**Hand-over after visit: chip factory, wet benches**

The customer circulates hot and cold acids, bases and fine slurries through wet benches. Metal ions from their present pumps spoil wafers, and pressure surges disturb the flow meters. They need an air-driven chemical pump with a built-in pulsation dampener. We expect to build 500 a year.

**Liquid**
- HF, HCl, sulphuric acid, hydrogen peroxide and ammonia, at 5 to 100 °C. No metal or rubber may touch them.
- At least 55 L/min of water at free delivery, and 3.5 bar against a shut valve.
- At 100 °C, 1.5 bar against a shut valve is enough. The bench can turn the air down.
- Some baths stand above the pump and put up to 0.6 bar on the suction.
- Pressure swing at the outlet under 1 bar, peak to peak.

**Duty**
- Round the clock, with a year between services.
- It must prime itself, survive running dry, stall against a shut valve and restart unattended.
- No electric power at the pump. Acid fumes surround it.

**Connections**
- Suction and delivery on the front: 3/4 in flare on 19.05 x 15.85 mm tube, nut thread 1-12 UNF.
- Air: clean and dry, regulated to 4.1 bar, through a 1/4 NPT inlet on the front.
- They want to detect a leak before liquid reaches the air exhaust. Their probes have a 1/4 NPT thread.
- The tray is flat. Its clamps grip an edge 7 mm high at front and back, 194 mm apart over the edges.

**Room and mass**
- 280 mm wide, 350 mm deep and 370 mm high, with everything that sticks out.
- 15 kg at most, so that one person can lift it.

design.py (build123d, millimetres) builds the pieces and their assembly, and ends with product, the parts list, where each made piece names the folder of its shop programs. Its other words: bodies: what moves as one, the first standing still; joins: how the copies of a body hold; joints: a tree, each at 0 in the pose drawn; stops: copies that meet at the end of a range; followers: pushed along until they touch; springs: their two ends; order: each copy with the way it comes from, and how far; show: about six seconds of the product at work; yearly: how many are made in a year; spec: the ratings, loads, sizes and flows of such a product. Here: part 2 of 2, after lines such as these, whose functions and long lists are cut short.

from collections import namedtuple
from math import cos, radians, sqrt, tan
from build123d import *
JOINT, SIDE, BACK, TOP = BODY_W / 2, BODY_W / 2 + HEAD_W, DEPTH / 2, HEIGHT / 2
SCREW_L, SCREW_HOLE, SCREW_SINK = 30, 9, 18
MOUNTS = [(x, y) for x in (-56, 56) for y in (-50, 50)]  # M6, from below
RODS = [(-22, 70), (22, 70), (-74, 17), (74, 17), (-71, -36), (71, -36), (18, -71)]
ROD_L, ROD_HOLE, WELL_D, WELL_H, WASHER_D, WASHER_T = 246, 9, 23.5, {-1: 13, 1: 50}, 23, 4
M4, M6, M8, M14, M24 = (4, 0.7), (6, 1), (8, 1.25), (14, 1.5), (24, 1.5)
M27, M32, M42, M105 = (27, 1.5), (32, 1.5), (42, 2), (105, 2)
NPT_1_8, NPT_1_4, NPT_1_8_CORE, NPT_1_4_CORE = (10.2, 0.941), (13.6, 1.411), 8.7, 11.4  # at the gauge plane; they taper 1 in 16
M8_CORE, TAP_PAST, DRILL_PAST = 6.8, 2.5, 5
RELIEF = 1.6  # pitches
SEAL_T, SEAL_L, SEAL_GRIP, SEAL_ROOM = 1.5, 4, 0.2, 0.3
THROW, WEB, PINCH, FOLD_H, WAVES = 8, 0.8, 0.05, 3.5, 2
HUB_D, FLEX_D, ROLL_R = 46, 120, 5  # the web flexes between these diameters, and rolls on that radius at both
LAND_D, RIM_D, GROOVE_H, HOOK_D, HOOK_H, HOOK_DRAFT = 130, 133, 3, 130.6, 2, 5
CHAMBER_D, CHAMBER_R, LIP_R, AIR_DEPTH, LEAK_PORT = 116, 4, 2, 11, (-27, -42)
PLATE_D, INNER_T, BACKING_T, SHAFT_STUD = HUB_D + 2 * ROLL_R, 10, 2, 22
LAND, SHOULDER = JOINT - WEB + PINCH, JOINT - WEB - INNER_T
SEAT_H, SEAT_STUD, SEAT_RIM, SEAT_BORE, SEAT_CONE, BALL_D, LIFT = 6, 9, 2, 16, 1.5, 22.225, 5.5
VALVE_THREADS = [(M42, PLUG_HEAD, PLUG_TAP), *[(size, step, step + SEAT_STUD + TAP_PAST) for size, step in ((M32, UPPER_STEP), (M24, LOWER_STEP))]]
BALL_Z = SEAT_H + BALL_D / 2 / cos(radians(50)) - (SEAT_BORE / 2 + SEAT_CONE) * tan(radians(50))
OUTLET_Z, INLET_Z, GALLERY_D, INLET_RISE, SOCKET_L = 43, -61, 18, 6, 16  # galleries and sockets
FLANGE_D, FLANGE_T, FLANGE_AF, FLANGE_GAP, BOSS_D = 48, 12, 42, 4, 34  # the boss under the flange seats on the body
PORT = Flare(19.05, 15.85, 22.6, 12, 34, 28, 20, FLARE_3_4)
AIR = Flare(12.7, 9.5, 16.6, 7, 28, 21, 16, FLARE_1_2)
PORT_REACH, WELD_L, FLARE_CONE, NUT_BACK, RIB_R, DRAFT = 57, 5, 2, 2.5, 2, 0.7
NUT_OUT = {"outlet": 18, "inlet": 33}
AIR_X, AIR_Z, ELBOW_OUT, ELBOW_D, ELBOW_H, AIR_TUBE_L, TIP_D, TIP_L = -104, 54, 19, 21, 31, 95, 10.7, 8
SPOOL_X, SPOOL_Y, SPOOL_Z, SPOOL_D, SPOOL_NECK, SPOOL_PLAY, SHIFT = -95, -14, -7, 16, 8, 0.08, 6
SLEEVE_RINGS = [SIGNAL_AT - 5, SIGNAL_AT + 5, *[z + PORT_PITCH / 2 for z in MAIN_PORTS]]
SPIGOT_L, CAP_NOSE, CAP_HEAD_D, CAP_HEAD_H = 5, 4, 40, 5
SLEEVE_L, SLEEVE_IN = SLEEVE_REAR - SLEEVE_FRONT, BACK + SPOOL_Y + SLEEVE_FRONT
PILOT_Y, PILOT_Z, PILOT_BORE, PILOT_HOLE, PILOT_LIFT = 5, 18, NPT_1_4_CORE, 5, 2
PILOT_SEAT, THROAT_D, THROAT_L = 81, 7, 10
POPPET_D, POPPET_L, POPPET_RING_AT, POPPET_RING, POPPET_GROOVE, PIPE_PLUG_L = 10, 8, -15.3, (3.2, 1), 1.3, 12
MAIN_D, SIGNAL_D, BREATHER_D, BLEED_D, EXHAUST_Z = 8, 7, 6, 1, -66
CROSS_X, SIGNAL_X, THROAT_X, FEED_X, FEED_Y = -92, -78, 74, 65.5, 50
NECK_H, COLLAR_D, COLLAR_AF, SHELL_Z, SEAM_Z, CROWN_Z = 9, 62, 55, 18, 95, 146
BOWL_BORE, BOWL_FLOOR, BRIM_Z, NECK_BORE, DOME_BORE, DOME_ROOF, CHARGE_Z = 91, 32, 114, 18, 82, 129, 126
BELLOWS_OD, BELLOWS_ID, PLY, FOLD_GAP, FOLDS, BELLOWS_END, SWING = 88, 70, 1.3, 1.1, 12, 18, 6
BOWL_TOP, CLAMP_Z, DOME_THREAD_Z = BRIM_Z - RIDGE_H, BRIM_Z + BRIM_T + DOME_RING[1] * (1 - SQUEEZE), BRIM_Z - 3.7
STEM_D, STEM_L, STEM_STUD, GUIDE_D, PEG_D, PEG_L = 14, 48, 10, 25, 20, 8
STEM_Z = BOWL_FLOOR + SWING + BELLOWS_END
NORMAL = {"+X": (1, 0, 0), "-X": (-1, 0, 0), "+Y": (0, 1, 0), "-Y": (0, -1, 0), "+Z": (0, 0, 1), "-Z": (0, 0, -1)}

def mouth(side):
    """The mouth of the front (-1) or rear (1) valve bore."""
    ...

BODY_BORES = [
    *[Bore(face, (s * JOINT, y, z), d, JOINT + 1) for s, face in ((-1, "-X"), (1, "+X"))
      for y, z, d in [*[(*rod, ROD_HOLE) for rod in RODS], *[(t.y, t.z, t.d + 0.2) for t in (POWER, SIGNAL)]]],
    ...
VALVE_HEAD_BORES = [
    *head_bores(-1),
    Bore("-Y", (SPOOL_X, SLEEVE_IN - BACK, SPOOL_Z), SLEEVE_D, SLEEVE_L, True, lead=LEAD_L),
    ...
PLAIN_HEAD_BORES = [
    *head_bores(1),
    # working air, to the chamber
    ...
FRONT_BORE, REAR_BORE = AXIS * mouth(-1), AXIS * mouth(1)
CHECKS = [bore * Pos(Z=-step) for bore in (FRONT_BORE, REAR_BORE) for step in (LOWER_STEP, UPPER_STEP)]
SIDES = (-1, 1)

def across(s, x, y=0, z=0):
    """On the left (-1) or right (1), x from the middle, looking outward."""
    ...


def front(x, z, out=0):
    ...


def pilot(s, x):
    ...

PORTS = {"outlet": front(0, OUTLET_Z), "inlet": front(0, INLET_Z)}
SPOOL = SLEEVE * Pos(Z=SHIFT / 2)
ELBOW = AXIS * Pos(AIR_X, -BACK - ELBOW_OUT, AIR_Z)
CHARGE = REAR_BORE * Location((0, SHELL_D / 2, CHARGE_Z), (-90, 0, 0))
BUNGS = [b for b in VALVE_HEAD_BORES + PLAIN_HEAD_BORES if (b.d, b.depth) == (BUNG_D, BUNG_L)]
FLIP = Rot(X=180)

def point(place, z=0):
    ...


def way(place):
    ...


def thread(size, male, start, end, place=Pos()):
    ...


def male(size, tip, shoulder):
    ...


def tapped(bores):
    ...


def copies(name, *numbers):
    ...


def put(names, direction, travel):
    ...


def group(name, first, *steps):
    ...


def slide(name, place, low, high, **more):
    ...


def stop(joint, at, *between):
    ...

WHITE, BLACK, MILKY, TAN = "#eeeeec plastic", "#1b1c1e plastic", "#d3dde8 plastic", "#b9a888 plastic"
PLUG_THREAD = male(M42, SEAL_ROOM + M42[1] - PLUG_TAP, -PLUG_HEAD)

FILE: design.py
MADE = {  # material, finish, threads
    "Body": ("PTFE", WHITE, *tapped(BODY_BORES), *[thread(size, False, -start, -end, mouth(s)) for s in SIDES for size, start, end in VALVE_THREADS]),
    "Valve head": ("PP", BLACK, *tapped(VALVE_HEAD_BORES)),
    "Plain head": ("PP", BLACK, *tapped(PLAIN_HEAD_BORES)),
    "Base": ("PP", "#d9d5c9 plastic"),
    "Suction seat": ("PTFE", WHITE, male(M24, -SEAT_STUD, 0)),
    "Seat": ("PTFE", WHITE, male(M32, -SEAT_STUD, 0)),
    "Cage": ("PTFE", WHITE),
    "Plug seal": ("PTFE", WHITE),
    "Port seal": ("PTFE", WHITE),
    "Valve plug": ("PTFE", WHITE, PLUG_THREAD),
    "Port adapter": ("PFA", "#e4e6e8 plastic", male(M27, SEAL_L + SEAL_ROOM + M27[1] - SOCKET_L, 0)),
    "Port tube": ("PFA", MILKY),
    "Shaft bush": ("PTFE", WHITE),
    "Shaft": ("PCTFE", MILKY, *[thread(M14, False, s * SHOULDER, s * (SHOULDER - SHAFT_STUD - TAP_PAST)) for s in SIDES]),
    "Inner plate": ("PFA", MILKY, male(M14, -SHAFT_STUD, 0)),
    "Diaphragm": ("PFA", MILKY),
    "Backing plate": ("PFA", MILKY),
    "Sleeve": ("PVDF", WHITE),
    "Spool": ("PEEK", TAN),
    "Sleeve cap": ("PP", BLACK, male(M32, CAP_NOSE + 0.3 - SLEEVE_IN, 0)),
    "Poppet": ("PEEK", TAN),
    "Pilot spring": ("stainless spring steel 301", "stainless steel"),
    "Power tube": ("PFA", MILKY),
    "Signal tube": ("PFA", MILKY),
    "Drilling plug": ("PP", "#3c4244 plastic"),
    "Air tube": ("PFA", MILKY),
    "Bowl": ("PTFE", WHITE, PLUG_THREAD, thread(M105, True, BOWL_TOP, SEAM_Z + RELIEF * M105[1])),
    "Bellows": ("PTFE", WHITE, thread(M8, False, STEM_Z, STEM_Z - STEM_STUD - TAP_PAST)),
    "Stem": ("PVDF", WHITE, male(M8, -STEM_STUD, 0)),
    "Guide": ("PP", WHITE),
    "Dome": ("PP", WHITE, thread(M105, False, SEAM_Z, DOME_THREAD_Z)),
}
pieces = {name: {"folder": name.lower().replace(" ", "_"), "material": material, "finish": finish, "threads": threads}
          for name, (material, finish, *threads) in MADE.items()}
for name in ("Diaphragm", "Plug seal", "Port seal"):
    pieces[name]["flexible"] = True  # thin fluoropolymer at its free thickness; where it seals it is squeezed, not bent
pieces["Port tube"]["set"] = pieces["Air tube"]["set"] = True  # flared hot once the nut is on
pieces |= {
    "Base screw": {"bought": f"ISO10642 M8x{SCREW_L}", "material": "PVDF", "finish": WHITE},
    "Tie rod": {"bought": f"ROD M8x{ROD_L}", "finish": "stainless steel"},
    "Rod nut": {"bought": "ISO4032 M8", "finish": "stainless steel"},
    "Lock nut": {"bought": "ISO7040 M8", "finish": "stainless steel"},
    "Washer": {"bought": "heavy washer DIN 6340, 8.4 x 23 x 4, A4", "material": "stainless steel 316", "finish": "stainless steel", "grams": 11},
    "Spring pack": {"bought": "stack of 18 PTFE-coated disc springs 23 x 10.2 x 1.25, in series, 34.2 free", "material": "stainless spring steel 301",
                    "finish": "stainless steel", "grams": 59},
    "Rod cap": {"bought": "closed polyethylene snap plug 23.5 mm, flat head 26.5", "material": "LDPE", "finish": BLACK, "grams": 1.2},
    "Dust cap": {"bought": "flanged polyethylene protective plug 39 mm", "material": "HDPE", "finish": BLACK, "grams": 3},
    "Flare nut": {"bought": "PVDF flare nut 3/4 in", "material": "PVDF", "finish": BLACK, "grams": 19,
                  "threads": [thread(PORT.thread, False, 0, PORT.nut_l - NUT_BACK - FLARE_CONE)]},
    "Ball": {"bought": "ground PTFE ball 7/8 in", "material": "PTFE", "finish": WHITE, "grams": 12.5},
    **{name: {"bought": f"slit PTFE piston ring {size}", "material": "PTFE", "finish": WHITE, "grams": grams, "flexible": True}
       for name, size, grams in (("Piston ring", "16 x 15 x 1.9", 0.1), ("Large piston ring", "22 x 20 x 1.9", 0.3), ("Shaft ring", "20 x 17 x 2.9", 0.5))},
    **{name: {"bought": f"ORING {size}", "material": "rubber FKM"}
       for name, size in (("Spool ring", "12x1.5"), ("Large spool ring", "17x1.5"), ("Sleeve ring", "25x1.5"), ("Cap ring", "19x1.5"), ("Poppet ring", "3.2x1"),
                          ("Rim ring", "123x2.5"), ("Dome ring", "92x3"), ("Power ring", "11.8x1.9"), ("Signal ring", "5.8x1.9"))},
    "Pipe plug": {"bought": "PP socket pipe plug 1/4 NPT", "material": "PP", "finish": BLACK, "grams": 2,
                  "threads": [thread(NPT_1_4, True, 0, -PIPE_PLUG_L)]},
    "Air elbow": {"bought": "PFA flare elbow 1/2 in x 1/4 NPT", "material": "PFA", "finish": WHITE, "grams": 22,
                  "threads": [thread(NPT_1_4, True, ELBOW_OUT, ELBOW_OUT + 12, Rot(X=-90)), thread(AIR.thread, True, 12, ELBOW_H - AIR.length - 1)]},
    "Air nut": {"bought": "PVDF flare nut 1/2 in", "material": "PVDF", "finish": BLACK, "grams": 12,
                "threads": [thread(AIR.thread, False, 0, AIR.nut_l - NUT_BACK - FLARE_CONE)]},
    "Charge valve": {"bought": "air charge valve 1/8 NPT, 10 bar", "material": "PVDF", "finish": WHITE, "grams": 4,
                     "threads": [thread(NPT_1_8, True, 0, -8)]},
}

LEFT, RIGHT, FORE, AFT, ABOVE, BELOW = (NORMAL[face] for face in ("-X", "+X", "-Y", "+Y", "+Z", "-Z"))
HEADS = [(1, "Valve head-1", LEFT), (2, "Plain head-1", RIGHT)]
FIRST, SECOND, THIRD = (range(k * len(RODS) + 1, (k + 1) * len(RODS) + 1) for k in range(3))  # copies, one to a rod
BALLS = ["left suction", "left delivery", "right suction", "right delivery"]
SEATS = ["Suction seat-1", "Seat-1", "Suction seat-2", "Seat-2"]
RATED_BAR = 4.1
NUT_SEATED = PORT_REACH - PORT.length - FLARE_CONE - NUT_BACK


def bungs_in(s):
    return [put(f"Drilling plug-{n}", NORMAL[b.face], 10) for n, b in enumerate(BUNGS, 1) if s * b.at[0] > 0]


def stroke(s):
    """The spool shifts, the balls change over, and the shaft runs to the left (-1) or right (1)."""
    balls = dict(zip(BALLS, (0, LIFT, LIFT, 0) if s > 0 else (LIFT, 0, 0, LIFT)))
    return [{"move": {"spool": 0 if s > 0 else -SHIFT, "cushion": -SWING / 2, **balls}, "seconds": 0.3},
            {"move": {"stroke": s * THROW, "cushion": SWING / 2}, "seconds": 0.9}]


product = {
    "name": "PTFE chemical pump with pulsation dampener",
    "yearly": 500,
    "pieces": pieces,
    "bodies": {"frame": ["Body-1"],
               # only the diaphragms' hubs travel; their rims stay clamped
               "stroke": ["Shaft-1", *[c for name in ("Shaft ring", "Inner plate", "Diaphragm", "Backing plate") for c in copies(name, 1, 2)]],
               "spool": ["Spool-1", "Spool ring-1", "Piston ring-1", "Large spool ring-1", "Large piston ring-1"],
               "cushion": ["Stem-1", "Bellows-1"],  # only the bellows' end travels; its brim stays clamped
               **{f"pilot {n}": [f"Poppet-{n}", f"Poppet ring-{n}"] for n in (1, 2)},
               **{name: [f"Ball-{n}"] for n, name in enumerate(BALLS, 1)},
               **{f"{p} nut": [f"Flare nut-{n}"] for n, p in enumerate(PORTS, 1)}},
    "joins": [["Shaft bush-1", "Body-1", "press"], ["Shaft bush-1", "Body-1", "snap"],
              *[[f"Diaphragm-{n}", f"{plate} plate-{n}", "weld"] for n in (1, 2) for plate in ("Inner", "Backing")],  # hot platen
              *[[f"Rod cap-{n + 1}", HEADS[n // len(RODS)][1], "snap"] for n in range(2 * len(RODS))],
              *[[f"Rod nut-{n}", f"Tie rod-{n}", "glue"] for n in FIRST],  # thread lock
              *[[f"Drilling plug-{n}", HEADS[b.at[0] > 0][1], "weld"] for n, b in enumerate(BUNGS, 1)],  # hot gas
              *[[f"Port tube-{n}", f"Port adapter-{n}", "weld"] for n in (1, 2)],  # socket fusion
              ["Guide-1", "Dome-1", "weld"],  # spin
              *[[f"Dust cap-{n}", under, "rests"] for n in (1, 2) for under in ("Body-1", "Plain head-1")]],
    "joints": [slide("stroke", across(1, 0), -THROW, THROW, holds_by="load"),
               slide("spool", SPOOL, -SHIFT, 0, holds_by="load"),
               slide("cushion", REAR_BORE * Pos(Z=STEM_Z), -SWING, SWING, holds_by="load"),
               *[slide(f"pilot {n}", pilot(s, PILOT_SEAT), 0, PILOT_LIFT) for n, s in enumerate(SIDES, 1)],
               *[slide(name, check * Pos(Z=BALL_Z), 0, LIFT, holds_by="load") for name, check in zip(BALLS, CHECKS)],  # they also roll
               *[slide(f"{p} nut", PORTS[p], FLANGE_T - out, NUT_SEATED - out) for p, out in NUT_OUT.items()]],  # they also turn
    "stops": [stop("stroke", THROW, "Inner plate-1", "Body-1"), stop("stroke", -THROW, "Inner plate-2", "Body-1"),
              stop("spool", 0, "Spool-1", "Valve head-1"), stop("spool", -SHIFT, "Spool-1", "Sleeve cap-1"),
              stop("cushion", -SWING, "Bellows-1", "Bowl-1"), stop("cushion", SWING, "Stem-1", "Guide-1"),
              *[stop(f"pilot {n}", 0, f"Poppet-{n}", name) for n, name, _ in HEADS],
              *[stop(name, at, f"Ball-{n}", other) for n, name in enumerate(BALLS, 1) for at, other in ((0, SEATS[n - 1]), (LIFT, f"Cage-{n}"))],
              *[stop(f"{p} nut", at - NUT_OUT[p], f"Flare nut-{n}", f"{other}-{n}") for n, p in enumerate(PORTS, 1)
                for at, other in ((FLANGE_T, "Port adapter"), (NUT_SEATED, "Port tube"))]],
    "followers": [{"joint": f"pilot {n}", "between": [f"Poppet-{n}", f"Backing plate-{n}"], "toward": -1} for n in (1, 2)],
    "springs": [*[{"copy": f"Pilot spring-{n}", "from": [f"pilot {n}", point(pilot(s, PILOT_SEAT + POPPET_L))],
                   "to": ["frame", point(pilot(s, SIDE - PIPE_PLUG_L))]} for n, s in enumerate(SIDES, 1)],
                # the diaphragms are held at hub and rim and flex with the stroke; air, not their spring, returns them
                *[{"copy": f"Diaphragm-{n}", "from": ["stroke", point(across(s, JOINT - WEB, 0, HUB_D / 2))],
                   "to": ["frame", point(across(s, JOINT - WEB, 0, LAND_D / 2 - 1))]} for n, s in enumerate(SIDES, 1)],
                {"copy": "Bellows-1", "from": ["cushion", point(REAR_BORE, BOWL_FLOOR + SWING)],
                 "to": ["frame", point(REAR_BORE, CLAMP_Z)]}],
    "order": [
        {"put": ["Body-1"]}, put("Shaft bush-1", LEFT, 100),
        *[put(name, way(check), 150) for n, check in enumerate(CHECKS, 1) for name in (SEATS[n - 1], f"Ball-{n}", f"Cage-{n}")],
        put("Plug seal-1", way(FRONT_BORE), 40), put("Valve plug-1", way(FRONT_BORE), 40), put(copies("Port seal", 1, 2), FORE, 30),
        *[step for n in (1, 2) for step in (
            group(f"stub {n}", f"Port adapter-{n}", put(f"Port tube-{n}", FORE, 10)),
            group(f"port {n}", f"Flare nut-{n}", put(f"@stub {n}", AFT, 45)), put(f"@port {n}", FORE, 30))],
        put("Base-1", BELOW, 20), put(copies("Base screw", 1, 2, 3, 4), BELOW, 30),  # after the ports, whose spanner needs the room
        group("shaft", "Shaft-1", put("Shaft ring-1", LEFT, 45), put("Shaft ring-2", RIGHT, 45)), put("@shaft", RIGHT, 130),
        *[group(f"hub {n}", f"Inner plate-{n}", put(f"Diaphragm-{n}", out, 20), put(f"Backing plate-{n}", out, 20)) for n, _, out in HEADS],
        *[put(f"@hub {n}", out, 60) for n, _, out in HEADS],
        put(["Power tube-1", "Signal tube-1"], LEFT, 130),
        *[put([f"Power ring-{n}", f"Signal ring-{n}"], out, 20) for n, _, out in HEADS],
        group("spool", "Spool-1", put("Spool ring-1", AFT, 20), put("Piston ring-1", AFT, 20), put("Large spool ring-1", FORE, 20), put("Large piston ring-1", FORE, 20)),
        group("sleeve", "Sleeve-1", *[put(f"Sleeve ring-{n + 1}", AFT, 100) for n in range(len(SLEEVE_RINGS))]),
        group("cap", "Sleeve cap-1", put("Cap ring-1", AFT, 10)),
        group("head 1", "Valve head-1", *bungs_in(-1), put("Rim ring-1", RIGHT, 10), put("@sleeve", FORE, 130), put("@spool", FORE, 130), put("@cap", FORE, 50)),
        group("head 2", "Plain head-1", *bungs_in(1), put("Rim ring-2", LEFT, 10)),
        *[put(f"@head {n}", out, 40) for n, _, out in HEADS],
        *[group(f"rod {n}", f"Tie rod-{n}", put(f"Washer-{n}", LEFT, 20), put(f"Rod nut-{n}", LEFT, 20)) for n in FIRST],
        *[put(f"@rod {n}", LEFT, 260) for n in FIRST],
        *[put(copies(name, *numbers), RIGHT, 60) for name, numbers in (("Washer", SECOND), ("Spring pack", FIRST), ("Washer", THIRD), ("Lock nut", FIRST))],
        put(copies("Rod cap", *FIRST), LEFT, 20), put(copies("Rod cap", *SECOND), RIGHT, 20),
        *[group(f"poppet {n}", f"Poppet-{n}", put(f"Poppet ring-{n}", inward, 15)) for n, inward in ((1, RIGHT), (2, LEFT))],
        *[put(name, out, 70) for n, _, out in HEADS for name in (f"@poppet {n}", f"Pilot spring-{n}", copies("Pipe plug", n, n + 2))],
        put("Air elbow-1", FORE, 20),
        group("air line", "Air nut-1", put("Air tube-1", ABOVE, 30)), put("@air line", ABOVE, 30),
        group("dome", "Dome-1", put("Guide-1", way(REAR_BORE * FLIP), 60), put("Charge valve-1", way(CHARGE), 20)),
        group("suppressor", "Bowl-1", *[put(name, way(REAR_BORE), 90) for name in ("Bellows-1", "Stem-1", "Dome ring-1", "@dome")]),
        put("Plug seal-2", way(REAR_BORE), 40), put("@suppressor", way(REAR_BORE), 40),  # closed on the bench, screwed in by hand
        put(copies("Dust cap", 1, 2), ABOVE, 5)],
    "show": [{"move": {f"{p} nut": NUT_SEATED - out for p, out in NUT_OUT.items()}, "seconds": 1},
             *stroke(1), *stroke(-1), *stroke(1), *stroke(-1)],
    # the full pressure is for cold liquid; PTFE softens, and at 100 C it bears 2 bar
    "spec": {"bar": RATED_BAR, "range_c": [5, 100], "meets": ["HF", "HCl", "H2SO4", "H2O2", "NH4OH"], "grams": 13400,
             "wetted": ["Body-1", "Shaft-1", "Shaft bush-1", "Valve plug-1", "Bowl-1", "Bellows-1", *SEATS,
                        *[c for name in ("Diaphragm", "Inner plate", "Shaft ring", "Plug seal", "Port seal", "Port adapter", "Port tube") for c in copies(name, 1, 2)],
                        *[c for name in ("Ball", "Cage") for c in copies(name, 1, 2, 3, 4)]],
             "mates": [*[[f"Port tube-{n}", "flare 3/4", point(port, PORT_REACH), FORE] for n, port in enumerate(PORTS.values(), 1)],
                       ["Valve head-1", "1/4 NPT", point(front(AIR_X, AIR_Z)), FORE], ["Dome-1", "1/8 NPT", point(CHARGE), way(CHARGE)],
                       # exhaust and signal's vent, each to a pipe of its own
                       ["Valve head-1", "1/4 NPT", point(front(AIR_X, EXHAUST_Z)), FORE], ["Plain head-1", "1/8 NPT", point(front(THROAT_X + 1, -PILOT_Z)), FORE],
                       ["Base-1", "M6", [*MOUNTS[0], 0], BELOW]],
             "loads": [{"in": name, "bar": RATED_BAR} for name in ("Body-1", "Bowl-1", "Dome-1")],
             "flows": [*[{"of": "acid", "bar": RATED_BAR, "in": point(PORTS["inlet"], PORT_REACH - 3), "out": point(PORTS["outlet"], PORT_REACH - 3),
                          "open": dict.fromkeys(pair, LIFT), "shut": dict.fromkeys(pair, 0)} for pair in (BALLS[:2], BALLS[2:])],
                       *[{"of": "air", "bar": RATED_BAR, "in": point(ELBOW, ELBOW_H + AIR_TUBE_L - 10), "out": point(across(s, JOINT + AIR_DEPTH - 5)),
                          "open": {"spool": to}, "shut": {"spool": -SHIFT - to}} for s, to in ((-1, 0), (1, -SHIFT))]]},
}
